**Background**

Molecular biology laboratories separate DNA in wide agarose gels. The gel lies flat under buffer while a direct voltage draws the DNA through it. They need a horizontal gel electrophoresis tank, used with a separate power supply.

**Goals**

- Run gels 250 mm wide and 150 mm long, a format fixed by the imagers in use, 5 to 8 mm thick and under 2 to 6 mm of buffer.
- View the gel on a UV table without sliding it off its support.
- Load at least three rows of samples. Also allow short gels, up to 90 mm long, to be cast in the tank itself. Combs and end gates are separate accessories.
- Use no more than 2.5 litres of buffer at the maximum level.
- Electrodes reach across at least 90 % of the gel's width. A user can change one without tools.
- Opening the cover breaks both poles within 15 mm of lift, before a finger can reach the buffer. A cover put on the wrong way round makes no contact. With the cover off and the supply on, no finger can touch live metal.
- The cover opens with 40 N or less.
- The dye front can be watched during a run.

**Constraints**

- 400 a year.
- 200 V DC and 40 W for 2 hours from 25 °C, with the buffer staying below 60 °C.
- The supply has 4 mm sockets at 19.05 mm pitch and stands up to 0.6 m away.
- Footprint within 340 x 340 mm; dry mass under 3 kg.
- Levels on a bench that is 5 mm out across the tank.
- TAE or TBE buffer, 4 to 60 °C; washed in warm water and mild detergent. No leak in 24 hours.
- The maker is a small laboratory-ware firm with machining, sheet work, bonding and assembly. Outside suppliers offer moulding, casting, printing, metal forming, plating and cable work.

**Design reasoning**

### What the gel and the buffer fix

Heights below count from the top of the well floors. The gel sets the inside width: 250 mm, plus two 6 mm tray walls and 1 mm of play each side, gives 264 mm. The buffer must cover an 8 mm gel by 6 mm. With the gel's bed at 45 mm that needs 59 mm, so the fill line goes at 61 mm.

Water pressure is slight. The loads that matter are the lid's plugs, estimated at 30 N to pull off including 8 N of lid weight, and the tank's weight on its feet.

Heat is the other case. A 5 mm gel under 2 mm of buffer leaves about 1.7 kg of liquid and gel. 40 W x 7,200 s / (1.7 kg x 4,180 J/kg K) = 41 K, so the mean would end near 66 °C with no heat lost, over the 60 °C limit. Most of the heat arises in the thin layer over the platform, which runs hotter than the wells. A frozen pack against the platform's dry underside must take up the excess, 1.7 kg x 4,180 J/kg K x 6 K = 43 kJ, and more for the hotter gel; a test has to size it and show that enough heat reaches it through the 12 mm of tray floor and platform.

### Choices that shape the tank

| Question | Chosen | Alternative | Why it loses |
|---|---|---|---|
| Under the gel | Platform on two risers, dry below | Loose table in one deep tank | Adds 100 x 264 x 39 mm = 1.0 litre, 3.2 in all; current also passes below the gel |
| Making the tank | Cemented sheet | One clear moulding | 268 x 282 mm at about 40 MPa needs a 300 t press and a large tool for 400 a year |
| Breaking the circuit | Leads and sockets on the lid | Sockets on the tank, switch under the lid | A switch in salt vapour that sticks closed leaves the buffer live |
| Electrodes | Lift-out carriers | Wires cemented to the end walls | A broken wire puts the whole tank out of use |

### Two wells and a dry middle

The platform is 100 mm long and 39 mm high. It sits flush between its risers, so sheet thickness doesn't change its height. Only the tray floor's thickness adds to the tray's stack. The tray's top stays 1 mm under the lid, and 0.4 mm with sheet 10 % over size.

Buffer at the line: 2 x 61 x 264 x 39 mm + 222 x 264 x 22 mm = 2.55 litres, less 0.33 for tray and carriers, or 2.2 litres.

Notches in the side walls, at 65 mm, let the tray's flanges pass over. The 4 mm flanges leave a 3 mm gap there, too wide to wick buffer out. Grooves at the platform's ends take casting gates, with a comb slot midway, so a 100 mm gel can be cast on the platform. The 150 mm tray has open ends that are taped for casting.

### A lid that is the switch

Each electrode ends in an upright 4 mm plug. The lid's sockets sit 9.5 mm above its underside, behind a 5 mm bore. A funnel 12.5 mm wide leads each onto its plug.

Seated, a plug enters the brass by 11.4 mm, so both poles are open after 11.4 mm of lift. The 19 mm skirt then still overlaps the rim by 7.6 mm. At the notches, which are 8 mm deep, its lower edge is then 0.4 mm above the notch's floor and, with its 2 mm chamfer, 5 mm out from the wall, too narrow a gap for a finger.

Lifted at one end, the lid turns on the far rim, and 15 mm of lift draws the far plug only 15 x 21.5 / 264 = 1.2 mm. Taller tabs in close guides must keep the lid level until both poles open; their fit and strength have to be worked out, and their drag may add to the 30 N.

Tabs on the end walls pass through slots in the lid. One stands 101 mm off centre and the other 115 mm. A reversed lid lands on both tabs at 14 mm of lift, with 2.6 mm of air between plugs and sockets. It can rock on the two tabs until a corner meets the rim, which cuts that gap to about 0.7 mm.

### Holding a wire in hot buffer

The wire is platinum, which doesn't dissolve at the anode. At 0.25 mm diameter and 400 mm long it has 0.9 ohm, so 0.2 A loses 0.2 V of 200. It lies in a 1.5 mm groove and is stitched through the carrier six times, in free spans of 43 mm. A PTFE sleeve covers the climb to the terminal.

The wire's loop is clamped between steel washers, with no plastic in the grip. The terminal's block tops out at 68 mm, above the notches, so a level tank spills before the terminal gets wet.

One end of the carrier drops into a side-wall pocket; one thumb screw holds the other. The two carriers' screw holes differ by 6 mm, and a carrier can slide only 4 mm, so neither can be screwed to the other's end. A difference of 3 mm would let the red one be screwed to the black end 3 mm short of the pocket's bottom. The plugs would then stand 2.4 mm too far apart for 1.1 mm of play, and the lid would stop in its funnels. The screw's bush is blind, so nothing leaks along the thread.

### Pieces and how they are made

| Pieces | Material | Process | What it asks of the shape |
|---|---|---|---|
| Walls, floors, risers, platform, lid, skirts, tray | Acrylic, 6 mm; flanges 4 mm | Routed; visible faces polished | Rounded inside corners, grooves from one face |
| Tray floor | Acrylic, UV-transmitting grade | Routed, engraved | Flat upper face |
| Carriers | Black and red acrylic | Routed | Rebate depth set from the back face |
| Plug blocks | Black and red acrylic | Sawn, drilled, tapped | Plain box |
| Bushes, collars | Acrylic | Turned | Blind thread in the bush |
| Knobs | PA6 | Turned | Round body |
| Sockets | Brass C360, nickelled | Turned | Groove that keys the moulding |
| Boots, barrels, pair block | TPE | Injection moulded over inserts | Even walls, cored middle |
| Wire sleeves | PTFE | Sawn from tube | None |

Acrylic is clear, suits the buffer and joins to itself with solvent cement. Polycarbonate would block the UV under the gel.

Bought parts are the nylon feet, thumb screws, knob screws and set screws, M4 washers and nuts, the banana plugs and pins, platinum wire and 1000 V test lead.

### Order of assembly

1. Cement end walls, risers and platform between the side walls, then the floors below.
2. Screw in the feet; cement the bushes. Leak test.
3. Cement each block to its carrier, fit the plug, lace and clamp the wire. Lower each carrier, slide it into its pocket and fit the thumb screw.
4. Cement the tray and set it in.
5. Cement skirts and collars to the lid; screw on the knobs.
6. Solder the leads, mould over their ends, snap the boots into the collars and lock them with set screws.
7. Fit the lid; test continuity, polarity and insulation.

### Verdicts against the brief

| Target | Verdict |
|---|---|
| Gel 250 x 150 mm, 8 mm thick, 6 mm covered | Met: needs 59 mm, line at 61 |
| Three sample rows | Met: four comb positions; but any three leave one row only 16 or 19 mm to run, so the buyer must say what run each row needs before the slots are fixed |
| Short gel of 90 mm | Met: 100 mm between gates |
| 2.5 litres | Met: 2.2 with the tray; 2.55 - 0.07 - 0.12 = 2.36 without it, over a 90 mm gel 5 mm thick |
| Electrode reach 90 % | Met: 248 of 250 mm end to end, though six 4 mm stitches pass behind the bar |
| Electrode change without tools | Met: one thumb screw, 8 mm of thread / 0.7 = 11 to 12 turns |
| Poles open within 15 mm, no finger access | Met when lifted level: 11.4 mm, with the skirt still closing the notches; missed when lifted at one end only, as the far pole stays closed |
| Reversed cover | Met lying level: 2.6 mm gap; rocked and pressed down, to be tested |
| No live metal in reach | Met at the cover: 9.5 mm deep behind a 5 mm bore; missed at a half-pulled supply plug, whose pins are bare: they need spring-back sleeves, with the mouldings reshaped to suit |
| 40 N to open | To be tested; estimate 30 N, without the guides' drag |
| Dye front visible | Met: clear lid and walls; if the lid mists, the gel at 45 to 53 mm shows through the side wall, below the skirt's edge at 54 |
| Below 60 °C | Missed by calculation: the mean is 66 °C with no heat lost, and the gel runs hotter; to be tested with the frozen pack |
| Supply sockets, 0.6 m away | Met: 19.05 mm pitch; 930 mm leads and an 83 mm plug, against 600 + 151 + 122 = 873 mm from the far jack |
| Footprint 340 x 340 mm | Met: 290 x 302 |
| Dry mass 3 kg | Met: 1.98 litres of sheet x 1.19 = 2.36 kg, about 2.5 with fittings |
| 5 mm of levelling | Met: 7 mm of lift per foot |
| UV viewing; 24 hours without a leak | To be tested |
| TAE or TBE at 4 to 60 °C; washing | Acrylic suits both buffers, warm water and mild detergent; cemented joints and nylon threads to be tested at both ends of the range |

I accept these weak spots:

- The supply plug can be turned round; only its colours guard polarity there.
- The feet have no stop and can be screwed right out.
- Alcohol crazes acrylic, so it must be kept off the tank.

I haven't yet put the frozen pack, the lid's guides or the sleeved pins into the model that follows. The guides and pins guard against shock, and the pack has to keep the buffer below 60 °C, so all three hold up its release.

design.py (build123d, millimetres) builds the pieces and their assembly, and ends with product, the parts list, where each made piece names the folder of its shop programs. Its other words: bodies: what moves as one, the first standing still; joins: how the copies of a body hold; joints: a tree, each at 0 in the pose drawn; after: joints that move first; holds_by: the pair that keeps a setting, or hand, or load; flexible: thin and springy; stops: copies that meet at the end of a range; order: each copy with the way it comes from, and how far; show: about six seconds of the product at work; comes_out: pulls right out; beside: lies by the product; bends: pressed aside as the other moves; yearly: how many are made in a year; spec: the ratings, loads, sizes and flows of such a product; harnesses: wires and cables with their ends, holds and runs, cut to length; fills: oil, gas, sand, potting or vacuum in a vessel, not drawn.

FILE: design.py
"""Horizontal agarose gel electrophoresis cell for a 250 x 150 gel: cemented acrylic tank, tray and interlocking lid."""
from math import acos, atan2, degrees, radians, tan

from build123d import *


SHEET, KNURLS = 6, 32

# Tank; heights count from the top of the well floors
TANK_L, INNER_L, INNER_W, WALL_H = 238, 222, 264, 73
PLATFORM_L, PLATFORM_H = 100, 39
ARCH_L, ARCH_H, ARCH_R = 80, 30, 6
NOTCH_L, NOTCH_H, NOTCH_FLARE, NOTCH_R = 152, 65, 5, 4
RECESS = 3  # depth of the side walls' grooves and pockets
GATE_W, GATE_TOP_W, GATE_KNEE = 6, 16, 22
POCKET_W = 7
COMB_SLOT_W, COMB_SLOT_H = 3, 59
FILL_H, FILL_X, FILL_L = 61, 65, 6
MARK_DEPTH, MARK_ANGLE = 0.3, 60
TAB_Y = (101, 115)  # black end, red end: unlike, so that a reversed lid stops on the tabs before the plugs touch
TAB_W, TAB_H, TAB_R, TAB_ROOT_R = 26, 87, 5, 3
FLOOR_L, FLOOR_W, FLOOR_R = 94, 282, 19
FOOT_X, FOOT_Y, FOOT_GAP = 125.5, 117, 3
FOOT_D, FOOT_PITCH, FOOT_L, FOOT_HEAD_D, FOOT_HEAD_H = 6, 1, 16, 15, 5  # thread M6

# Electrode cassettes
BAR_H, STEM_W, HEAD_W, HEAD_LOW, CARRIER_H, CARRIER_R, HEEL_R = 15, 29, 46, 41, 72, 6, 4
BAR_SHIFT = 4  # the bar drops in, then slides to the bottom of its pocket, which sets the plug under its jack
CLAMP_Y, CLAMP_HOLE = (98, 92), 4.4  # unlike by more than BAR_SHIFT, so that neither carrier can be screwed to the other's end
CLAMP_H, CLAMP_D, CLAMP_PITCH, CLAMP_L, CLAMP_HEAD_D, CLAMP_HEAD_H, SHOULDER_D = 65, 4, 0.7, 14, 12, 8, 9  # thread M4
BUSH_D, BUSH_HEAD_D, BUSH_HEAD_H, BUSH_CHAMFER, BUSH_HOLE = 9, 13, 5.5, 2, 10.2
BLOCK_L, BLOCK_W, BLOCK_T, BLOCK_SINK, CORNER_D, CORNER_IN = 16, 12, 14, 1.5, 3, 1  # the block sits in a rebate of the head, whose corner is relieved
BLOCK_TOP = NOTCH_H + 3  # the tank spills before the terminal gets wet
JACK_X, JACK_Y = 97.5, 122
STUD_D, STUD_L, STUD_HOLE, HEX_AF, HEX_H = 4, 12, 11, 6, 3
NUT_AF, NUT_H, WASHER_D, WASHER_BORE, WASHER_T = 7, 2, 9, 4.3, 0.8
WIRE_H, WIRE_END = 6, 124
WIRE_D, WIRE_R, LOOP_R, LOOP_ANGLE = 0.25, 0.4, 3.2, 300
GROOVE, GROOVE_R, CLIMB_ANGLE = 1.5, 3, 14  # the groove climbs clear of the block, so that it wicks nothing to the terminal
STITCH_Y, STITCH_L, LACE_D, LACE_SINK_D = range(-115, WIRE_END, 47), 4, 1, 6  # short spans keep the wire in its groove
SLEEVE_D, SLEEVE_BORE, SLEEVE_L, SLEEVE_START = 1.4, 0.4, 62, 4

# Standard 4 mm banana plugs and sockets; the supply pair stands at the standard 19.05
BANANA_D, BANANA_L, PAIR_PITCH = 4, 19, 19.05
PIN_D, BED_D, LEAF_D, LEAF_FOOT = 3.9, 2.8, 4.44, 1
STUD_LEAVES = (2, 11, 1.5, 0.3, 1.6)  # count, length, width, thickness, nose ahead of them
SUPPLY_LEAVES = (6, 11, 1.2, 0.15, 2.5)
SOCKET_D, SOCKET_L, SOCKET_DEPTH, MOUTH_D = 5.5, 18, 12.5, 4.6  # the rest of the pin stands in the shroud
CUP_D, CUP_L, KEY_D, KEY_Z, KEY_W = 2, 3, 5.1, 3, 2  # solder cup, and a groove that keys the moulding

# Tray
TRAY_L, GEL_W, TRAY_WALL_H, FLANGE_W = 150, 250, 27, 8
FLANGE_T = 4  # leaves a gap over the notch too wide to wick buffer
COMB_X, COMB_W, COMB_DEPTH = (-56, -8, 8, 56), 5, 4
TRAY_GRADE = "UV-transmitting cast acrylic"
RULE_L, RULE_Y, TICKS = 140, 124, (5, 2, 2, 2, 2, 3.5, 2, 2, 2, 2)

# Lid
LID_L, LID_W, LID_R = 290, 302, 19
SKIRT_H, SKIRT_L, SKIRT_X, SKIRT_Y = 19, 265, 124, 141
SKIRT_LEAD = 2  # chamfer that leads the skirt over the rim
SLOT_L, SLOT_W = 36, 8
KNOB_X, KNOB_D, KNOB_H, KNOB_NECK_D, KNOB_NECK_H, KNOB_FLARE, KNOB_R = 97, 16, 10.5, 11.5, 3.5, 1.5, 1.2
KNOB_SCREW_D, KNOB_HOLE, KNOB_CLEAR, KNOB_SPIGOT_D, KNOB_SPIGOT_H, KNOB_SEAT_D = 4, 11.2, 4.5, 8, 3, 8.3
COLLAR_D, COLLAR_H, COLLAR_BORE, SPIGOT_D, CEMENT_GAP = 16, 10, 10, 14, 0.2
FUNNEL_D, SHROUD_BORE, BORE_FLOOR = 12.5, 5, 5.5  # the collar's funnel leads the jack onto its plug from 5 mm aside
SOCKET_H = 9.5  # above the lid's underside: 6 mm of creepage from a finger in the funnel
CATCH_D, CATCH_Z, CATCH_W = 11.6, 7, 2  # groove for the boot's barb
SET_D, SET_L, SET_H, SET_ANGLE = 4, 5, 6, -45

# Leads
LEAD_D, LEAD_L, BOOT_RUN, BARREL_RUN = 4, 930, 13.5, 61
BOOT_FLANGE_D, BOOT_FLANGE_H, BOOT_L = 17, 4, 24
SHANK_D, SHANK_L, SEAT_D, SEAT_W = 9.4, 10.3, 8.6, 4.2  # the shank floats in its collar, so that the socket follows the plug
BARB_D, BARB_GAP, BARB_LAND = 11, 0.3, 0.7  # snaps into the collar's groove and bears the plug's push
CORE_D, CORE_L = 7, 13  # shuts the two slots next to the solder joint
RELIEF_ROOT_D, RELIEF_TIP_D, RELIEF_CUFF, RELIEF_SLOT, RELIEF_PITCH, RELIEF_WEB, RELIEF_SLOTS = 11.5, 8.5, 5.5, 1.3, 3, 2, 4
RELIEF_L, BARREL_L, BARREL_D, TAPER_L, TAPER_D, SUPPLY_PIN_L = 18, 43, 10, 6, 7.5, 15
WAIST_D, PIN_TAIL_L = 8.5, 18
PAIR_L, PAIR_T, PAIR_R, RIB_W, RIB_H, RIB_Z = 22, 13, 1.5, 2, 1, 2.7
PAIR_POCKET = (6.5, 16, 10)  # cored from below
PLUG_AT, PLUG_ANGLE = (-66, -166), -25

INNER_X, INNER_Y = INNER_L / 2, INNER_W / 2
DECK_Z = FOOT_GAP + SHEET
RIM_Z = DECK_Z + WALL_H
TRAY_Z = DECK_Z + PLATFORM_H
TRAY_TOP = TRAY_Z + SHEET + TRAY_WALL_H
CARRIER_Y = INNER_Y - BAR_SHIFT
FACE_X = INNER_X - SHEET
WIRE_SINK = GROOVE - SLEEVE_D / 2
LOOP_H = BLOCK_TOP + NUT_H + WASHER_T + WIRE_D / 2
LACE_Y = [y + side * STITCH_L / 2 for y in STITCH_Y for side in (-1, 1)]
FLANGE_SEAT = SHEET + COLLAR_H
BOOT_TOP = FLANGE_SEAT + BOOT_FLANGE_H + BOOT_L
PLUG_L = RELIEF_L + PAIR_L + BARREL_L
UP = (Align.CENTER, Align.CENTER, Align.MIN)
DOWN = (Align.CENTER, Align.CENTER, Align.MAX)
ON_EDGE = (Align.CENTER, Align.MIN)


def strip(length, width):
    with BuildPart() as part:
        Box(length, width, SHEET, align=UP)
    return part.part


def turned(*points):
    """A body of revolution about Z from (radius, height) points."""
    with BuildPart() as part:
        with BuildSketch(Plane.XZ):
            Polygon(*points, align=None)
        revolve(axis=Axis.Z)
    return part.part


def mark(length):
    """An engraved V line along +Y, below z = 0."""
    half = MARK_DEPTH * tan(radians(MARK_ANGLE / 2))
    with BuildPart() as part:
        with BuildSketch(Plane.XZ):
            Polygon((-half, 0), (0, -MARK_DEPTH), (half, 0), align=None)
        extrude(amount=length, dir=(0, 1, 0))
    return part.part


def gate_groove(side):
    """Corners of the wedge groove for a casting gate."""
    corners = (0, 0), (GATE_W, 0), (GATE_W, GATE_KNEE), (GATE_TOP_W, NOTCH_H), (0, NOTCH_H)
    return [(side * (PLATFORM_L / 2 + x), y) for x, y in corners][::side]


def make_side_wall():
    with BuildPart() as part:
        with BuildSketch() as outline:
            Rectangle(TANK_L, WALL_H, align=ON_EDGE)
            RectangleRounded(ARCH_L, 2 * ARCH_H, ARCH_R, mode=Mode.SUBTRACT)
            low, high = NOTCH_L / 2, NOTCH_L / 2 + NOTCH_FLARE
            Polygon((-low, NOTCH_H), (low, NOTCH_H), (high, WALL_H), (-high, WALL_H), align=None, mode=Mode.SUBTRACT)
            fillet(outline.vertices().filter_by_position(Axis.Y, NOTCH_H, NOTCH_H), NOTCH_R)
        extrude(amount=SHEET)
        with BuildSketch(Plane.XY.offset(SHEET)):
            for side in (1, -1):
                Polygon(*gate_groove(side), align=None)
            with Locations((POCKET_W / 2 - INNER_X, 0)):
                SlotCenterToCenter(2 * BAR_H, POCKET_W, rotation=90)
            with Locations((0, NOTCH_H)):
                SlotOverall(2 * (NOTCH_H - COMB_SLOT_H), COMB_SLOT_W, rotation=90)
        extrude(amount=-RECESS, mode=Mode.SUBTRACT)
        with Locations(Location((-FILL_X, FILL_H, SHEET), 90)):  # fill line, cut beside the groove on the inner face
            add(mark(FILL_L), mode=Mode.SUBTRACT)
    return part.part


def end_wall(tab_y, clamp_y):
    with BuildPart() as part:
        with BuildSketch() as outline:
            Rectangle(INNER_W, WALL_H, align=ON_EDGE)
            with Locations((-tab_y, 0)):
                Rectangle(TAB_W, TAB_H, align=ON_EDGE)
            fillet(outline.vertices().group_by(Axis.Y)[-1], TAB_R)
            fillet([v for v in outline.vertices() if abs(v.Y - WALL_H) < 0.1 and abs(v.X) < INNER_Y - 1], TAB_ROOT_R)
            with Locations((-clamp_y, CLAMP_H)):
                Circle(BUSH_D / 2, mode=Mode.SUBTRACT)
        extrude(amount=SHEET)
    return part.part


def make_end_wall():
    return end_wall(TAB_Y[0], CLAMP_Y[0])


def make_anode_end_wall():
    return end_wall(TAB_Y[1], CLAMP_Y[1])


def make_screw_bush():
    """Cemented into the end wall. Its thread is blind, so that no buffer creeps out along the thumb screw."""
    with BuildPart() as part:
        Cylinder(BUSH_HEAD_D / 2, BUSH_HEAD_H, align=DOWN)
        chamfer(part.edges().sort_by(Axis.Z)[0], BUSH_CHAMFER)
        Cylinder((BUSH_D - CEMENT_GAP) / 2, SHEET, align=UP)
        with Locations((0, 0, SHEET)):
            Hole(CLAMP_D / 2, BUSH_HOLE)
    return part.part


def make_well_floor():
    with BuildPart() as part:
        with BuildSketch() as outline:
            Rectangle(FLOOR_L, FLOOR_W, align=(Align.MIN, Align.CENTER))
            fillet(outline.vertices().group_by(Axis.X)[-1], FLOOR_R)
            with Locations(*[(FOOT_X - ARCH_L / 2, y) for y in (-FOOT_Y, FOOT_Y)]):
                Circle(FOOT_D / 2, mode=Mode.SUBTRACT)
        extrude(amount=SHEET)
    return part.part


def make_riser():
    return strip(INNER_W, PLATFORM_H)


def make_platform():
    """Cemented flush between the risers, so that its height doesn't depend on the sheet's thickness."""
    return strip(INNER_W, PLATFORM_L - 2 * SHEET)


def thumb_screw(d, length, head_d, head_h, knurl_h):
    """A knurled nylon thumb screw; the shank points down from z = 0."""
    with BuildPart() as part:
        with Locations((0, 0, head_h)):
            Cylinder(head_d / 2, knurl_h, align=DOWN)
            chamfer(part.edges().filter_by(GeomType.CIRCLE), 0.6)
            with PolarLocations(head_d / 2, KNURLS, 180 / KNURLS):
                Box(0.6, 0.6, knurl_h, rotation=(0, 0, 45), align=DOWN, mode=Mode.SUBTRACT)
        Cylinder(SHOULDER_D / 2, head_h, align=UP)
        Cylinder(d / 2, length, align=DOWN)
        chamfer(part.edges().sort_by(Axis.Z)[0], 0.5)
    return part.part


def make_foot():
    return thumb_screw(FOOT_D, FOOT_L, FOOT_HEAD_D, FOOT_HEAD_H, FOOT_HEAD_H)


def make_thumb_screw():
    return thumb_screw(CLAMP_D, CLAMP_L, CLAMP_HEAD_D, CLAMP_HEAD_H, CLAMP_HEAD_H / 2)


def climb(height):
    """Where the wire's groove crosses that height on the stem."""
    return (height - WIRE_H) * tan(radians(CLIMB_ANGLE)) - WIRE_END, height


def groove_path():
    """The wire's way down the stem and along the bar."""
    return FilletPolyline(climb(CARRIER_H + GROOVE), climb(WIRE_H), (WIRE_END, WIRE_H), radius=GROOVE_R)


def carrier(clamp_y):
    with BuildPart() as part:
        with BuildSketch() as outline:
            back, tip = -CARRIER_Y, INNER_Y + RECESS
            Polygon((back, 0), (tip, 0), (tip, BAR_H), (back + STEM_W, BAR_H), (back + STEM_W, HEAD_LOW),
                    (back + HEAD_W, HEAD_LOW), (back + HEAD_W, CARRIER_H), (back, CARRIER_H), align=None)
            fillet(outline.vertices().group_by(Axis.X)[1], CARRIER_R)
            with Locations((back, 0)):
                Circle(HEEL_R, mode=Mode.SUBTRACT)
            with Locations((-clamp_y, CLAMP_H)):
                Circle(CLAMP_HOLE / 2, mode=Mode.SUBTRACT)
        extrude(amount=SHEET)
        with BuildSketch(Plane.XY.offset(SHEET)):
            with BuildLine():
                groove_path()
                offset(amount=GROOVE / 2)
            make_face()
        extrude(amount=-GROOVE, mode=Mode.SUBTRACT)
        with BuildSketch(Plane.XY.offset(SHEET)), Locations((BLOCK_W / 2 - JACK_Y, BLOCK_TOP - BLOCK_T)):
            Rectangle(BLOCK_W, CARRIER_H, align=(Align.MAX, Align.MIN))
            with Locations((-CORNER_IN, CORNER_IN)):
                Circle(CORNER_D / 2)
        extrude(amount=-BLOCK_SINK, mode=Mode.SUBTRACT)
        with Locations(*[Location((y, WIRE_H, 0), (180, 0, 0)) for y in LACE_Y]):
            CounterSinkHole(LACE_D / 2, LACE_SINK_D / 2, SHEET, 90)
    return part.part


def make_black_carrier():
    return carrier(CLAMP_Y[0])


def make_red_carrier():
    return carrier(CLAMP_Y[1])


def make_plug_block():
    with BuildPart() as part:
        with Locations((JACK_X - FACE_X - BLOCK_SINK, 0)):
            Box(BLOCK_L, BLOCK_W, BLOCK_T, align=(Align.MIN, Align.CENTER, Align.MAX))
        Hole(STUD_D / 2, STUD_HOLE)  # blind, so that the stud stays dry
    return part.part


def make_electrode():
    """Platinum wire as laced by hand: clockwise round the stud at the origin, down the stem, and in stitches through the bar."""
    face, z = JACK_X - FACE_X, WIRE_H - LOOP_H
    sleeve, front = face - WIRE_SINK, face - GROOVE + WIRE_D / 2
    back = face - SHEET + (LACE_SINK_D - STITCH_L - WIRE_D) / 2
    top, knee = Vector(sleeve, climb(LOOP_H)[0] + JACK_Y), Vector(sleeve, JACK_Y - WIRE_END, z)
    edge = Vector(face, top.Y)
    entry = degrees(atan2(edge.Y, edge.X) - acos(LOOP_R / edge.length))
    lace = [(x, y + JACK_Y, z) for k, y in enumerate(LACE_Y) for x in ((back, front) if k % 2 else (front if k else sleeve, back))]
    corners = [edge, top, knee, *lace]
    with BuildPart() as part:
        with BuildLine() as path:
            loop = CenterArc((0, 0), LOOP_R, entry - LOOP_ANGLE, LOOP_ANGLE)
            FilletPolyline(loop @ 1, *corners, (front, WIRE_END + JACK_Y, z), radius=[GROOVE_R if corner is knee else WIRE_R for corner in corners])
        with BuildSketch(Plane(loop @ 0, z_dir=loop % 0)):
            Circle(WIRE_D / 2)
        sweep(path=path.wire())
    return part.part


def make_sleeve():
    with BuildPart() as part:
        Cylinder(SLEEVE_D / 2, SLEEVE_L, align=UP)
        Hole(SLEEVE_BORE / 2)
    return part.part


def leaf_places(pin_length, leaves):
    count, length, _, _, nose = leaves
    return [Location((0, 0, pin_length - nose - length), 360 * k / count) for k in range(count)]


def banana_pin(pin_length, leaves):
    """A pin from z = 0, with a bed for each contact leaf."""
    length, width = leaves[1:3]
    with BuildPart() as part:
        Cylinder(PIN_D / 2, pin_length, align=UP)
        fillet(part.edges().sort_by(Axis.Z)[-1], 1.4)
        with Locations(*leaf_places(pin_length, leaves)), Locations((BED_D / 2, 0, -0.1)):
            Box(PIN_D, width + 0.1, length + 0.2, align=(Align.MIN, Align.CENTER, Align.MIN), mode=Mode.SUBTRACT)
    return part.part


def make_leaf(leaves):
    """A bowed contact leaf at its free size; the socket presses it into its bed."""
    length, width, thickness = leaves[1:4]
    root = BED_D / 2 + thickness
    with BuildPart() as part:
        with BuildSketch(Plane.XZ):
            with BuildLine():
                for less in (0, thickness):
                    Line((root - less, 0), (root - less, LEAF_FOOT))
                    ThreePointArc((root - less, LEAF_FOOT), (LEAF_D / 2 - less, length / 2), (root - less, length - LEAF_FOOT))
                    Line((root - less, length - LEAF_FOOT), (root - less, length))
                for z in (0, length):
                    Line((root, z), (root - thickness, z))
            make_face()
        extrude(amount=width / 2, both=True)
        Cylinder(LEAF_D / 2 + 0.01, length, align=UP, mode=Mode.INTERSECT)
    return part.part


def make_banana_plug():
    with BuildPart() as part:
        with BuildSketch():
            RegularPolygon(HEX_AF / 2, 6, major_radius=False)
        extrude(amount=HEX_H)
        Cylinder(STUD_D / 2, STUD_L, align=DOWN)
        with Locations((0, 0, HEX_H)):
            add(banana_pin(BANANA_L, STUD_LEAVES))
    return part.part


def make_washer():
    """ISO 7089 M4; the wire's loop lies between two of them."""
    with BuildPart() as part:
        Cylinder(WASHER_D / 2, WASHER_T, align=UP)
        Hole(WASHER_BORE / 2)
    return part.part


def make_nut():
    """ISO 4035 M4; it clamps washers and wire against the plug's hexagon, with no plastic in the grip."""
    with BuildPart() as part:
        with BuildSketch():
            RegularPolygon(NUT_AF / 2, 6, major_radius=False)
        extrude(amount=NUT_H)
        Hole(STUD_D / 2)
    return part.part


def make_tray_floor():
    """Underside up, with its millimetre rule."""
    with BuildPart() as part:
        add(strip(TRAY_L, GEL_W + 2 * SHEET))
        ticks = {length: mark(length) for length in TICKS}
        add([Pos(k - RULE_L / 2, -RULE_Y, SHEET) * ticks[TICKS[k % 10]] for k in range(RULE_L + 1)], mode=Mode.SUBTRACT)
    return part.part


def make_tray_wall():
    return strip(TRAY_L, TRAY_WALL_H)


def make_tray_flange():
    """Cemented to the outside of the tray's wall, flush with its top."""
    with BuildPart() as part:
        with BuildSketch():
            Rectangle(TRAY_L, FLANGE_W, align=ON_EDGE)
            with Locations(*[(x, FLANGE_W) for x in COMB_X]):
                SlotOverall(2 * COMB_DEPTH, COMB_W, rotation=90, mode=Mode.SUBTRACT)
        extrude(amount=FLANGE_T)
    return part.part


def make_lid_plate():
    with BuildPart() as part:
        with BuildSketch():
            RectangleRounded(LID_L, LID_W, LID_R)
            for side, tab_y in zip((-1, 1), TAB_Y):
                with Locations((side * (INNER_X + SHEET / 2), side * tab_y)):
                    SlotOverall(SLOT_L, SLOT_W, rotation=90, mode=Mode.SUBTRACT)
                with Locations((side * JACK_X, side * JACK_Y)):
                    Circle(SPIGOT_D / 2, mode=Mode.SUBTRACT)
        extrude(amount=SHEET)
        with Locations((-KNOB_X, 0, SHEET), (KNOB_X, 0, SHEET)):
            CounterBoreHole(KNOB_CLEAR / 2, KNOB_SEAT_D / 2, KNOB_SPIGOT_H)
    return part.part


def skirt(length):
    """Inner face up."""
    with BuildPart() as part:
        add(strip(length, SKIRT_H))
        chamfer(part.edges().group_by(Axis.Z)[-1].sort_by(Axis.Y)[0], SKIRT_LEAD)
    return part.part


def make_front_skirt():
    return skirt(SKIRT_L)


def make_end_skirt():
    return skirt(2 * SKIRT_Y)


def make_knob():
    with BuildPart() as part:
        add(turned((0, 0), (KNOB_NECK_D / 2, 0), (KNOB_NECK_D / 2, KNOB_NECK_H), (KNOB_D / 2, KNOB_NECK_H + KNOB_FLARE), (KNOB_D / 2, KNOB_H), (0, KNOB_H)))
        fillet(part.edges().sort_by(Axis.Z)[-1], KNOB_R)
        Cylinder(KNOB_SPIGOT_D / 2, KNOB_SPIGOT_H, align=DOWN)
        with Locations((0, 0, -KNOB_SPIGOT_H)):
            Cylinder(KNOB_SCREW_D / 2, KNOB_HOLE, align=UP, mode=Mode.SUBTRACT)
    return part.part


def make_knob_screw():
    """ISO 7045 M4x12."""
    with BuildPart() as part:
        Cylinder(4, 3.1, align=UP)
        fillet(part.edges().sort_by(Axis.Z)[-1], 1.7)
        Cylinder(KNOB_SCREW_D / 2, 12, align=DOWN)
        with Locations((0, 0, 3.1)), PolarLocations(0, 2, angular_range=180):
            Box(4.2, 0.9, 2, align=DOWN, mode=Mode.SUBTRACT)
    return part.part


def make_collar():
    with BuildPart() as part:
        Cylinder(COLLAR_D / 2, COLLAR_H, align=UP)
        Cylinder((SPIGOT_D - CEMENT_GAP) / 2, SHEET, align=DOWN)
        with Locations((0, 0, COLLAR_H)):
            Hole(COLLAR_BORE / 2, FLANGE_SEAT - BORE_FLOOR)
        with Locations(Location((0, 0, -SHEET), (180, 0, 0))):
            CounterSinkHole(SHROUD_BORE / 2, FUNNEL_D / 2, SHEET, 90)
        with Locations((0, 0, CATCH_Z - SHEET)):
            Cylinder(CATCH_D / 2, CATCH_W, align=UP, mode=Mode.SUBTRACT)
        with Locations(Plane.YZ.shift_origin((0, 0, SET_H))):
            Hole(SET_D / 2)
    return part.part


def make_set_screw():
    """ISO 4026 M4x5; its tip stands in the groove of the boot."""
    with BuildPart() as part:
        Cylinder(SET_D / 2, SET_L, align=DOWN)
        chamfer(part.edges().filter_by(GeomType.CIRCLE), 0.45)
        with BuildSketch():
            RegularPolygon(1, 6, major_radius=False)
        extrude(amount=-2, mode=Mode.SUBTRACT)
    return part.part


def socket_outside():
    r, key = SOCKET_D / 2, KEY_D / 2
    return turned((0, 0), (r, 0), (r, KEY_Z), (key, KEY_Z), (key, KEY_Z + KEY_W), (r, KEY_Z + KEY_W), (r, SOCKET_L), (0, SOCKET_L))


def make_socket():
    with BuildPart() as part:
        add(socket_outside())
        with Locations(Rot(180, 0, 0)):
            CounterSinkHole(BANANA_D / 2, MOUTH_D / 2, SOCKET_DEPTH, 90)
        with Locations((0, 0, SOCKET_L)):
            Hole(CUP_D / 2, CUP_L)
    return part.part


def strain_relief(length):
    """A slotted cone from its tip at z = 0; the webs of each slot stand across those of the last."""
    with BuildPart() as part:
        Cone(RELIEF_TIP_D / 2, RELIEF_ROOT_D / 2, length, align=UP)
        for k in range(RELIEF_SLOTS):
            with Locations((0, 0, RELIEF_CUFF + k * RELIEF_PITCH)), PolarLocations(RELIEF_WEB / 2, 2, 90 * k):
                Box(RELIEF_ROOT_D, RELIEF_ROOT_D, RELIEF_SLOT, align=(Align.MIN, Align.CENTER, Align.MIN), mode=Mode.SUBTRACT)
    return part.part


def make_boot():
    """Moulded over the socket and its lead; z = 0 is the lid's underside."""
    end, seat, r, top = FLANGE_SEAT - SHANK_L, SHEET + SET_H - SEAT_W / 2, SHANK_D / 2, FLANGE_SEAT + BOOT_FLANGE_H
    barb = CATCH_Z + CATCH_W - BARB_GAP
    with BuildPart() as part:
        add(turned((0, end), (r, end), (r, CATCH_Z), (BARB_D / 2, barb - BARB_LAND), (BARB_D / 2, barb), (r, barb),
                   (r, seat), (SEAT_D / 2, seat), (SEAT_D / 2, seat + SEAT_W), (r, seat + SEAT_W),
                   (r, FLANGE_SEAT), (BOOT_FLANGE_D / 2, FLANGE_SEAT), (BOOT_FLANGE_D / 2, top), (0, top)))
        fillet(part.edges().sort_by(Axis.Z)[-1], 1.2)
        with Locations((0, 0, top)):
            Cylinder(CORE_D / 2, CORE_L, align=UP)
        with Locations(Location((0, 0, BOOT_TOP), (180, 0, 0))):
            add(strain_relief(BOOT_L))
        with Locations((0, 0, SOCKET_H)):
            add(socket_outside(), mode=Mode.SUBTRACT)
            Cylinder(LEAD_D / 2, BOOT_TOP, align=UP, mode=Mode.SUBTRACT)
            Cylinder(SHROUD_BORE / 2, SOCKET_H, align=DOWN, mode=Mode.SUBTRACT)
    return part.part


def pin_tail():
    r, key = BANANA_D / 2 + 0.5, BANANA_D / 2
    return turned((0, 0), (0, -PIN_TAIL_L), (r, -PIN_TAIL_L), (r, -KEY_Z - KEY_W), (key, -KEY_Z - KEY_W), (key, -KEY_Z), (r, -KEY_Z), (r, 0))


def make_supply_pin():
    with BuildPart() as part:
        add([banana_pin(SUPPLY_PIN_L, SUPPLY_LEAVES), pin_tail()])
    return part.part


def make_barrel():
    """Moulded over the supply pin and its lead, which enters at z = 0."""
    front, r = RELIEF_L + PAIR_L, BARREL_D / 2
    with BuildPart() as part:
        add(strain_relief(RELIEF_L))
        add(turned((0, RELIEF_L), (WAIST_D / 2, RELIEF_L), (WAIST_D / 2, front), (r, front), (r, PLUG_L - TAPER_L), (TAPER_D / 2, PLUG_L), (0, PLUG_L)))
        Cylinder(LEAD_D / 2, PLUG_L - PIN_TAIL_L, align=UP, mode=Mode.SUBTRACT)
        with Locations((0, 0, PLUG_L)):
            add(pin_tail(), mode=Mode.SUBTRACT)
    return part.part


def make_pair_block():
    """Moulded over the waists of both barrels."""
    width, length, depth = PAIR_POCKET
    with BuildPart() as part:
        with BuildSketch():
            SlotCenterToCenter(PAIR_PITCH, PAIR_T)
        extrude(amount=PAIR_L)
        fillet(part.edges().filter_by(Plane.XY), PAIR_R)
        with GridLocations(PAIR_PITCH, 0, 2, 1):
            Hole(WAIST_D / 2)
        with BuildSketch(Plane((0, -PAIR_T / 2, PAIR_L / 2), x_dir=(1, 0, 0), z_dir=(0, 1, 0))):
            RectangleRounded(width, length, PAIR_R)
        extrude(amount=depth, taper=2, mode=Mode.SUBTRACT)
        with BuildSketch(Plane((0, PAIR_T / 2, RIB_Z), x_dir=(1, 0, 0), z_dir=(0, 1, 0))):
            SlotOverall(PAIR_PITCH - 1, RIB_W)
        extrude(amount=RIB_H)
        fillet(part.edges().group_by(Axis.Y)[-1], 0.8)
    return part.part


# Each place is given for the black side, and turned half round for the red side
HALVES = BLACK, RED = Rot(0, 0, 0), Rot(0, 0, 180)
ALONG, ACROSS = Rot(90, 0, 0), Plane.YZ.location
CARRIER = Pos(-INNER_X, 0, DECK_Z) * ACROSS
JACK = Pos(-JACK_X, -JACK_Y, 0)
BLOCK = JACK * Pos(0, 0, DECK_Z + BLOCK_TOP)
LOOP = JACK * Pos(0, 0, DECK_Z + LOOP_H)
STUD = LOOP * Pos(0, 0, WIRE_D / 2 + WASHER_T)
SLEEVE = Pos(-FACE_X - WIRE_SINK, -WIRE_END, DECK_Z + WIRE_H) * Rot(-CLIMB_ANGLE, 0, 0) * Pos(0, 0, SLEEVE_START)
BOOT = JACK * Pos(0, 0, RIM_Z)
SOCKET = BOOT * Pos(0, 0, SOCKET_H)
CLAMPS = [half * Pos(-FACE_X, -y, DECK_Z + CLAMP_H) * ACROSS for half, y in zip(HALVES, CLAMP_Y)]
FEET = [(x, y) for x in (-FOOT_X, FOOT_X) for y in (-FOOT_Y, FOOT_Y)]
COLLARS = [Pos((half * BOOT).position) * Pos(0, 0, SHEET) * Rot(0, 0, SET_ANGLE) for half in HALVES]
PLUG = Pos(*PLUG_AT, PAIR_T / 2) * Rot(0, 0, PLUG_ANGLE) * ACROSS
BARRELS = [PLUG * Pos(side * PAIR_PITCH / 2, 0, 0) for side in (-1, 1)]

if __name__ == "__main__":
    side_wall, well_floor, riser, foot = make_side_wall(), make_well_floor(), make_riser(), make_foot()
    plug_block, boot, barrel, set_screw = make_plug_block(), make_boot(), make_barrel(), make_set_screw()
    stud_leaf, supply_leaf = make_leaf(STUD_LEAVES), make_leaf(SUPPLY_LEAVES)
    assembly = Compound(children=[
        *[half * Pos(0, INNER_Y + SHEET, DECK_Z) * ALONG * side_wall for half in HALVES],  # Side wall
        CARRIER * Pos(0, 0, -SHEET) * make_end_wall(),  # End wall-1
        RED * CARRIER * Pos(0, 0, -SHEET) * make_anode_end_wall(),  # Anode end wall-1
        *[place * Pos(0, 0, -2 * SHEET) * make_screw_bush() for place in CLAMPS],  # Screw bush
        *[half * RED * Pos(ARCH_L / 2, 0, FOOT_GAP) * well_floor for half in HALVES],  # Well floor
        *[half * Pos(-PLATFORM_L / 2, 0, DECK_Z + PLATFORM_H / 2) * ACROSS * riser for half in HALVES],  # Riser
        Location((0, 0, TRAY_Z - SHEET), 90) * make_platform(),  # Platform-1
        *[Pos(x, y, FOOT_L) * foot for x, y in FEET],  # Foot
        CARRIER * make_black_carrier(),  # Black carrier-1
        RED * CARRIER * make_red_carrier(),  # Red carrier-1
        BLOCK * plug_block,  # Black plug block-1
        RED * BLOCK * plug_block,  # Red plug block-1
        *[half * LOOP * make_electrode() for half in HALVES],  # Electrode wire
        *[half * SLEEVE * make_sleeve() for half in HALVES],  # Wire sleeve
        *[half * BLOCK * make_nut() for half in HALVES],  # Nut
        *[half * LOOP * Pos(0, 0, z) * make_washer() for half in HALVES for z in (WIRE_D / 2, -WIRE_D / 2 - WASHER_T)],  # Washer
        *[half * STUD * make_banana_plug() for half in HALVES],  # Banana plug
        *[half * STUD * place * stud_leaf for half in HALVES for place in leaf_places(HEX_H + BANANA_L, STUD_LEAVES)],  # Plug leaf spring
        *[place * make_thumb_screw() for place in CLAMPS],  # Thumb screw
        Location((0, 0, TRAY_Z + SHEET), (0, 180, 0)) * make_tray_floor(),  # Tray floor-1
        *[half * Pos(0, GEL_W / 2 + SHEET, TRAY_TOP - TRAY_WALL_H / 2) * ALONG * make_tray_wall() for half in HALVES],  # Tray wall
        *[half * Pos(0, GEL_W / 2 + SHEET, TRAY_TOP - FLANGE_T) * make_tray_flange() for half in HALVES],  # Tray flange
        Pos(0, 0, RIM_Z) * make_lid_plate(),  # Lid plate-1
        *[half * Pos(0, SKIRT_Y + SHEET, RIM_Z - SKIRT_H / 2) * ALONG * make_front_skirt() for half in HALVES],  # Front skirt
        *[half * Pos(-SKIRT_X - SHEET, 0, RIM_Z - SKIRT_H / 2) * ACROSS * make_end_skirt() for half in HALVES],  # End skirt
        *[half * Pos(-KNOB_X, 0, RIM_Z + SHEET) * make_knob() for half in HALVES],  # Knob
        *[half * Location((-KNOB_X, 0, RIM_Z), (180, 0, 0)) * make_knob_screw() for half in HALVES],  # Knob screw
        *[place * make_collar() for place in COLLARS],  # Collar
        *[COLLARS[0] * half * Pos(SEAT_D / 2 + SET_L, 0, SET_H) * ACROSS * set_screw for half in HALVES],  # Black set screw
        *[COLLARS[1] * half * Pos(SEAT_D / 2 + SET_L, 0, SET_H) * ACROSS * set_screw for half in HALVES],  # Red set screw
        *[half * SOCKET * make_socket() for half in HALVES],  # Socket
        BOOT * boot,  # Black boot-1
        RED * BOOT * boot,  # Red boot-1
        BARRELS[0] * barrel,  # Black barrel-1
        BARRELS[1] * barrel,  # Red barrel-1
        *[place * Pos(0, 0, PLUG_L) * make_supply_pin() for place in BARRELS],  # Supply pin
        *[at * place * supply_leaf for at in BARRELS for place in leaf_places(PLUG_L + SUPPLY_PIN_L, SUPPLY_LEAVES)],  # Pin leaf spring
        PLUG * Pos(0, 0, RELIEF_L) * make_pair_block(),  # Pair block-1
    ])


def made(folder, material="acrylic", finish="clear"):
    return {"folder": folder, "material": material, "finish": finish}


def nylon(name, finish="white plastic", **more):
    return {"bought": name, "material": "PA6", "finish": finish, **more}


def thread(d, pitch, length):
    return [{"male": True, "d": d, "pitch": pitch, "from": [0, 0, 0], "to": [0, 0, -length]}]


def both(*names):
    return [f"{name}-{k}" for name in names for k in (1, 2)]


def put(*copies, way=(0, 0, 1), travel=40, **more):
    return {"put": list(copies), "from": list(way), "travel": travel, **more}


def point(place, z=0):
    return list((place * Pos(0, 0, z)).position)


def axis(place):
    return list(place.z_axis.direction)


POLES = [(1, "Black", BLACK, 1), (2, "Red", RED, -1)]
END_WALLS = ["End wall-1", "Anode end wall-1"]
COLOURS = {"Black": "black plastic", "Red": "#d8301c plastic"}
STUD_PLUG = "4 mm banana plug with M4 stud, gold plated"
SUPPLY_PLUG = "4 mm lantern banana pin with solder tail, nickel plated"
LEAVES = {k: [f"Plug leaf spring-{(k - 1) * STUD_LEAVES[0] + n + 1}" for n in range(STUD_LEAVES[0])] for k in (1, 2)}
CONTACTS = [[leaf, f"Socket-{k}"] for k in LEAVES for leaf in LEAVES[k]]
PINS = [*both("Supply pin"), *[f"Pin leaf spring-{n + 1}" for n in range(2 * SUPPLY_LEAVES[0])]]
LID_LIFT, TRAY_LIFT, CLAMP_TURN = 130, 60, 12 * 360
# Lid and tray are each moved with both hands, one at either end
LID_GRIP = {"grip": "Knob-1", "at": [-KNOB_X, 0, RIM_Z + SHEET + KNOB_H - 3], "hold": "End wall-1", "source": "worked", "by": CONTACTS}
TRAY_GRIP = {"grip": "Tray flange-2", "at": [TRAY_L / 5, -GEL_W / 2 - SHEET - FLANGE_W, TRAY_TOP - FLANGE_T / 2], "hold": "Side wall-1", "by": [], "source": "worked"}
ROUTES = {
    "Black": [[-92, -113, 135], [-85, -80, 133], [-110, -20, 105], [-155, 70, 85], [-185, 150, 30], [-240, 190, 2], [-300, 150, 2], [-305, 60, 2],
              [-290, -30, 2], [-240, -95, 8], [-180, -118, 16], [-138, -134, 19], [-104, -155, 14]],
    "Red": [[86, 123, 137], [45, 130, 138], [-15, 142, 120], [-55, 165, 75], [-80, 200, 25], [-130, 232, 2], [-215, 235, 2], [-268, 170, 2],
            [-278, 80, 2], [-262, 10, 2], [-245, -75, 2], [-185, -132, 3], [-125, -147, 6]],
}


def lead(k, colour, half):
    socket, barrel = half * SOCKET, BARRELS[k - 1]
    return {
        "name": f"{colour} lead", "after": f"Socket-{k}",
        "ends": {"jack": {"on": f"Socket-{k}", "by": "solder", "at": point(socket, SOCKET_L), "out": axis(socket)},
                 "plug": {"on": f"Supply pin-{k}", "by": "solder", "at": point(barrel, PLUG_L - PIN_TAIL_L), "out": [-v for v in axis(barrel)]}},
        "holds": {"boot": {"by": f"{colour} boot-1", "at": point(half * BOOT, BOOT_TOP - 2), "along": axis(socket), "after": f"{colour} boot-1"},
                  "barrel": {"by": f"{colour} barrel-1", "at": point(barrel, 2), "along": axis(barrel), "after": f"{colour} barrel-1"}},
        "runs": [["jack", BOOT_RUN, "boot", LEAD_L, *ROUTES[colour], "barrel", BARREL_RUN, "plug"]],
        "cables": [{"kind": f"{colour.lower()} 1x0.75 flexible PVC test lead 1000 V", "d": LEAD_D, "finish": COLOURS[colour], "from": "jack", "to": "plug",
                    "cores": [["cathode" if k == 1 else "anode", "1", "1", colour.lower(), 0.4]]}],
    }


def cassette_steps(k, colour, half, side):
    terminal = [put(f"Banana plug-{k}", *LEAVES[k]), *[put(copy, way=(0, 0, -1)) for copy in (f"Washer-{2 * k - 1}", f"Washer-{2 * k}", f"Nut-{k}")]]
    return [{"group": f"{colour} cassette", "steps": [
        put(f"{colour} carrier-1"), put(f"{colour} plug block-1", way=(side, 0, 0)),
        {"group": f"{colour} terminal", "steps": terminal}, put(f"@{colour} terminal"),
        put(f"Wire sleeve-{k}", way=(side, 0, 0), travel=5), {"put": [f"Electrode wire-{k}"], "in_place": "threaded"}]},
        {"put": [f"@{colour} cassette"], "path": [[0, -side * (RECESS + BAR_SHIFT) / 2, 0], [0, 0, 100]]},
        put(f"Thumb screw-{k}", way=(side, 0, 0), travel=15)]


def set_screw_steps(k, colour, *_):
    return [put(f"{colour} set screw-{n}", way=axis(COLLARS[k - 1] * turn * ACROSS), travel=8) for n, turn in enumerate(HALVES, 1)]


product = {
    "name": "Horizontal agarose gel electrophoresis cell, 30 cm",
    "yearly": 400,
    "pieces": {
        **{name: made(name.lower().replace(" ", "_")) for name in (
            "Side wall", "End wall", "Anode end wall", "Well floor", "Riser", "Platform", "Tray wall", "Tray flange", "Lid plate", "Front skirt", "End skirt",
            "Collar", "Screw bush")},
        "Tray floor": {**made("tray_floor"), "grade": TRAY_GRADE},
        **{f"{colour} carrier": made(f"{colour.lower()}_carrier", finish=COLOURS[colour]) for colour in COLOURS},
        **{f"{colour} {name}": made(name.replace(" ", "_"), material, COLOURS[colour]) for colour in COLOURS
           for name, material in (("plug block", "acrylic"), ("boot", "TPE"), ("barrel", "TPE"))},
        "Pair block": made("pair_block", "TPE", COLOURS["Black"]),
        "Knob": made("knob", "PA6", "white plastic"),
        "Socket": made("socket", "brass C360", "nickel"),
        "Wire sleeve": made("sleeve", "PTFE", "white plastic"),
        "Foot": nylon("nylon knurled thumb screw M6x16", grams=1.5, threads=thread(FOOT_D, FOOT_PITCH, FOOT_L)),
        "Thumb screw": nylon("glass-filled nylon knurled shoulder thumb screw M4x14", material="PA6-GF30", grams=1,
                             threads=thread(CLAMP_D, CLAMP_PITCH, CLAMP_L)),
        "Knob screw": nylon("ISO7045 M4x12"),
        **{f"{colour} set screw": nylon("ISO4026 M4x5", COLOURS[colour]) for colour in COLOURS},
        "Electrode wire": {"bought": "annealed platinum wire 99.95 %, 0.25 x 400 mm", "material": "platinum", "finish": "nickel"},
        "Washer": {"bought": "ISO7089 M4", "material": "stainless steel 316"},
        "Nut": {"bought": "ISO4035 M4", "material": "stainless steel 316"},
        "Banana plug": {"bought": STUD_PLUG, "material": "brass", "finish": "gold", "grams": 3.8, "threads": thread(STUD_D, 0.7, STUD_L)},
        "Plug leaf spring": {"bought": STUD_PLUG, "material": "beryllium copper", "finish": "gold", "grams": 0.04, "flexible": True},
        "Supply pin": {"bought": SUPPLY_PLUG, "material": "brass", "finish": "nickel", "grams": 4},
        "Pin leaf spring": {"bought": SUPPLY_PLUG, "material": "beryllium copper", "finish": "nickel", "grams": 0.02, "flexible": True},
    },
    "bodies": {
        "tank": both("Side wall"),  # with the two cassettes, which lift out once their thumb screws are undone
        "lid": ["Lid plate-1", "Black boot-1", "Red boot-1", *both("Front skirt", "End skirt", "Knob", "Knob screw", "Collar", "Socket", "Black set screw", "Red set screw")],
        "tray": ["Tray floor-1", *both("Tray wall", "Tray flange")],
        **{f"foot {k}": [f"Foot-{k}"] for k in (1, 2, 3, 4)},
        **{f"thumb screw {k}": [f"Thumb screw-{k}"] for k in (1, 2)},
    },
    "joins": [
        *[[wall, other, "glue"] for wall in both("Side wall") for other in (*END_WALLS, *both("Well floor", "Riser"), "Platform-1")],
        *[[end, front, "glue"] for end in both("End skirt") for front in both("Front skirt")],
        *[["Lid plate-1", other, "glue"] for other in both("Front skirt", "End skirt", "Collar")],
        *[join for k, colour, *_ in POLES for join in (
            [END_WALLS[k - 1], f"Well floor-{k}", "glue"], [f"Riser-{k}", f"Well floor-{k}", "glue"], [f"Riser-{k}", "Platform-1", "glue"],
            [f"Tray wall-{k}", "Tray floor-1", "glue"], [f"Tray flange-{k}", f"Tray wall-{k}", "glue"],
            [f"Screw bush-{k}", END_WALLS[k - 1], "glue"], [f"{colour} plug block-1", f"{colour} carrier-1", "glue"],
            [f"{colour} boot-1", f"Collar-{k}", "snap"],
            [f"Electrode wire-{k}", f"{colour} carrier-1", "linked"],  # laced through the bar; the nut clamps its other end
            [f"Wire sleeve-{k}", f"Electrode wire-{k}", "linked"],  # slid on the wire, which holds it in the groove
            [f"{colour} boot-1", f"Socket-{k}", "overmould"], [f"{colour} barrel-1", f"Supply pin-{k}", "overmould"], ["Pair block-1", f"{colour} barrel-1", "overmould"])],
    ],
    "joints": [
        {"name": "lid", "type": "slide", "on": "tank", "moves": "lid", "at": [0, 0, RIM_Z], "axis": [0, 0, 1], "range": [0, LID_LIFT], "comes_out": True,
         "holds_by": CONTACTS[0]},
        {"name": "tray", "type": "slide", "on": "tank", "moves": "tray", "at": [0, 0, TRAY_Z], "axis": [0, 0, 1], "range": [0, TRAY_LIFT], "comes_out": True,
         "holds_by": "hand", "after": {"lid": LID_LIFT}},  # seated, it lies by its weight; the lid is put aside first
        # A foot that is screwed down raises its corner
        *[{"name": f"level {k}", "type": "screw", "on": "tank", "moves": f"foot {k}", "at": [x, y, DECK_Z], "axis": [0, 0, 1], "pitch": FOOT_PITCH,
           "range": [-360 * (FOOT_L - DECK_Z) / FOOT_PITCH, 360 * (DECK_Z + 1) / FOOT_PITCH], "comes_out": True} for k, (x, y) in enumerate(FEET, 1)],
        *[{"name": f"clamp {k}", "type": "screw", "on": "tank", "moves": f"thumb screw {k}", "at": point(place), "axis": axis(place), "pitch": CLAMP_PITCH,
           "range": [0, CLAMP_TURN], "comes_out": True, "after": {"lid": LID_LIFT}} for k, place in enumerate(CLAMPS, 1)],
    ],
    "stops": [{"joint": "lid", "at": 0, "between": ["Lid plate-1", "End wall-1"]}, {"joint": "tray", "at": 0, "between": ["Tray floor-1", "Platform-1"]}],
    "bends": CONTACTS,
    "harnesses": [lead(k, colour, half) for k, colour, half, _ in POLES],
    "beside": ["Pair block-1", "Black barrel-1", "Red barrel-1", *PINS],
    "fills": [{"in": "Well floor-1", "of": "water", "litres": 2}],  # running buffer, over both wells and the platform
    "order": [
        put("Side wall-1"), put(*END_WALLS, *both("Riser"), way=(0, -1, 0)), put("Platform-1"), put("Side wall-2", way=(0, -1, 0)),
        put(*both("Well floor"), way=(0, 0, -1)), put(*[f"Foot-{k}" for k in (1, 2, 3, 4)], travel=20),
        *[put(f"Screw bush-{k}", way=(-side, 0, 0), travel=10) for k, _, _, side in POLES],
        *[step for pole in POLES for step in cassette_steps(*pole)],
        {"group": "tray", "steps": [put("Tray floor-1"), put(*both("Tray wall")), put(*both("Tray flange"))]}, put("@tray"),
        {"group": "lid", "steps": [
            put("Lid plate-1"), put(*both("Front skirt"), way=(0, 0, -1)), put(*both("End skirt"), way=(0, 0, -1)), put(*both("Collar", "Knob")),
            put(*both("Knob screw"), way=(0, 0, -1)),
            {"group": "lead set", "steps": [  # soldered first, then moulded over
                put(*PINS), put(*both("Socket")), put("Black boot-1", "Red boot-1", "Black barrel-1", "Red barrel-1"), put("Pair block-1")]},
            put("@lead set"), *[step for pole in POLES for step in set_screw_steps(*pole)]]}, put("@lid"),
    ],
    "show": [{"move": {"lid": LID_LIFT}, "seconds": 1.5}, {"move": {"tray": TRAY_LIFT}, "seconds": 1.5},
             {"move": {"tray": 0}, "seconds": 1.5}, {"move": {"lid": 0}, "seconds": 1.5}],
    "spec": {
        "volts": 200, "watts": 40, "range_c": [4, 60], "meets": ["water"],  # TAE or TBE buffer
        "wetted": [*END_WALLS, *both("Side wall", "Well floor", "Riser", "Tray wall", "Electrode wire", "Wire sleeve", "Screw bush", "Thumb screw"),
                   "Platform-1", "Tray floor-1", "Black carrier-1", "Red carrier-1", "Black plug block-1", "Red plug block-1"],
        "mates": [["Supply pin-1", "4 mm plug"], ["Banana plug-1", "4 mm plug"], ["Socket-1", "4 mm socket"]],
        "acts": [
            {"act": "level a corner", "joint": "level 1", "from": 0, "to": -720, "grip": "Foot-1", "at": [*FEET[0], FOOT_L + FOOT_HEAD_H / 2], "hold": "Side wall-1",
             "by": [["Foot-1", "Well floor-1"], "the tank's weight on the thread"], "curve": [[0, 0], [-5, 25], [-30, 20], [-720, 20]], "source": "worked"},
            {"act": "pull the lid off its plugs", "joint": "lid", "from": 0, "to": LID_LIFT, **LID_GRIP,
             "curve": [[0, 8], [0.3, 30], [4, 28], [7, 8], [LID_LIFT, 8]]},
            {"act": "lift the gel tray out", "joint": "tray", "from": 0, "to": TRAY_LIFT, **TRAY_GRIP, "curve": [[0, 3.5], [TRAY_LIFT, 3.5]]},
            {"act": "seat the gel tray", "joint": "tray", "from": TRAY_LIFT, "to": 0, **TRAY_GRIP, "curve": [[TRAY_LIFT, -3.5], [0.2, -3.5], [0, 0]]},
            {"act": "press the lid onto its plugs", "joint": "lid", "from": LID_LIFT, "to": 0, **LID_GRIP,
             "curve": [[LID_LIFT, -8], [7, -8], [5, 20], [4, 14], [0.3, 14], [0, 22]]},
            {"act": "plug the leads into the supply", "mate": "4 mm socket", "grip": "Pair block-1", "at": point(PLUG, RELIEF_L + PAIR_L / 2),
             "by": ["contact leaves in the supply's sockets"], "curve": [[0, 0], [4, 1], [8, 22], [10, 18], [SUPPLY_PIN_L, 18]], "source": "worked"},
            {"act": "undo a cassette's thumb screw", "joint": "clamp 1", "from": 0, "to": CLAMP_TURN, "grip": "Thumb screw-1", "at": point(CLAMPS[0], 0.75 * CLAMP_HEAD_H),
             "hold": "End wall-1", "by": [["Thumb screw-1", "Black carrier-1"], ["Thumb screw-1", "Screw bush-1"]],
             "curve": [[0, 200], [30, 60], [60, 5], [CLAMP_TURN, 5]], "source": "worked"},
        ],
    },
}
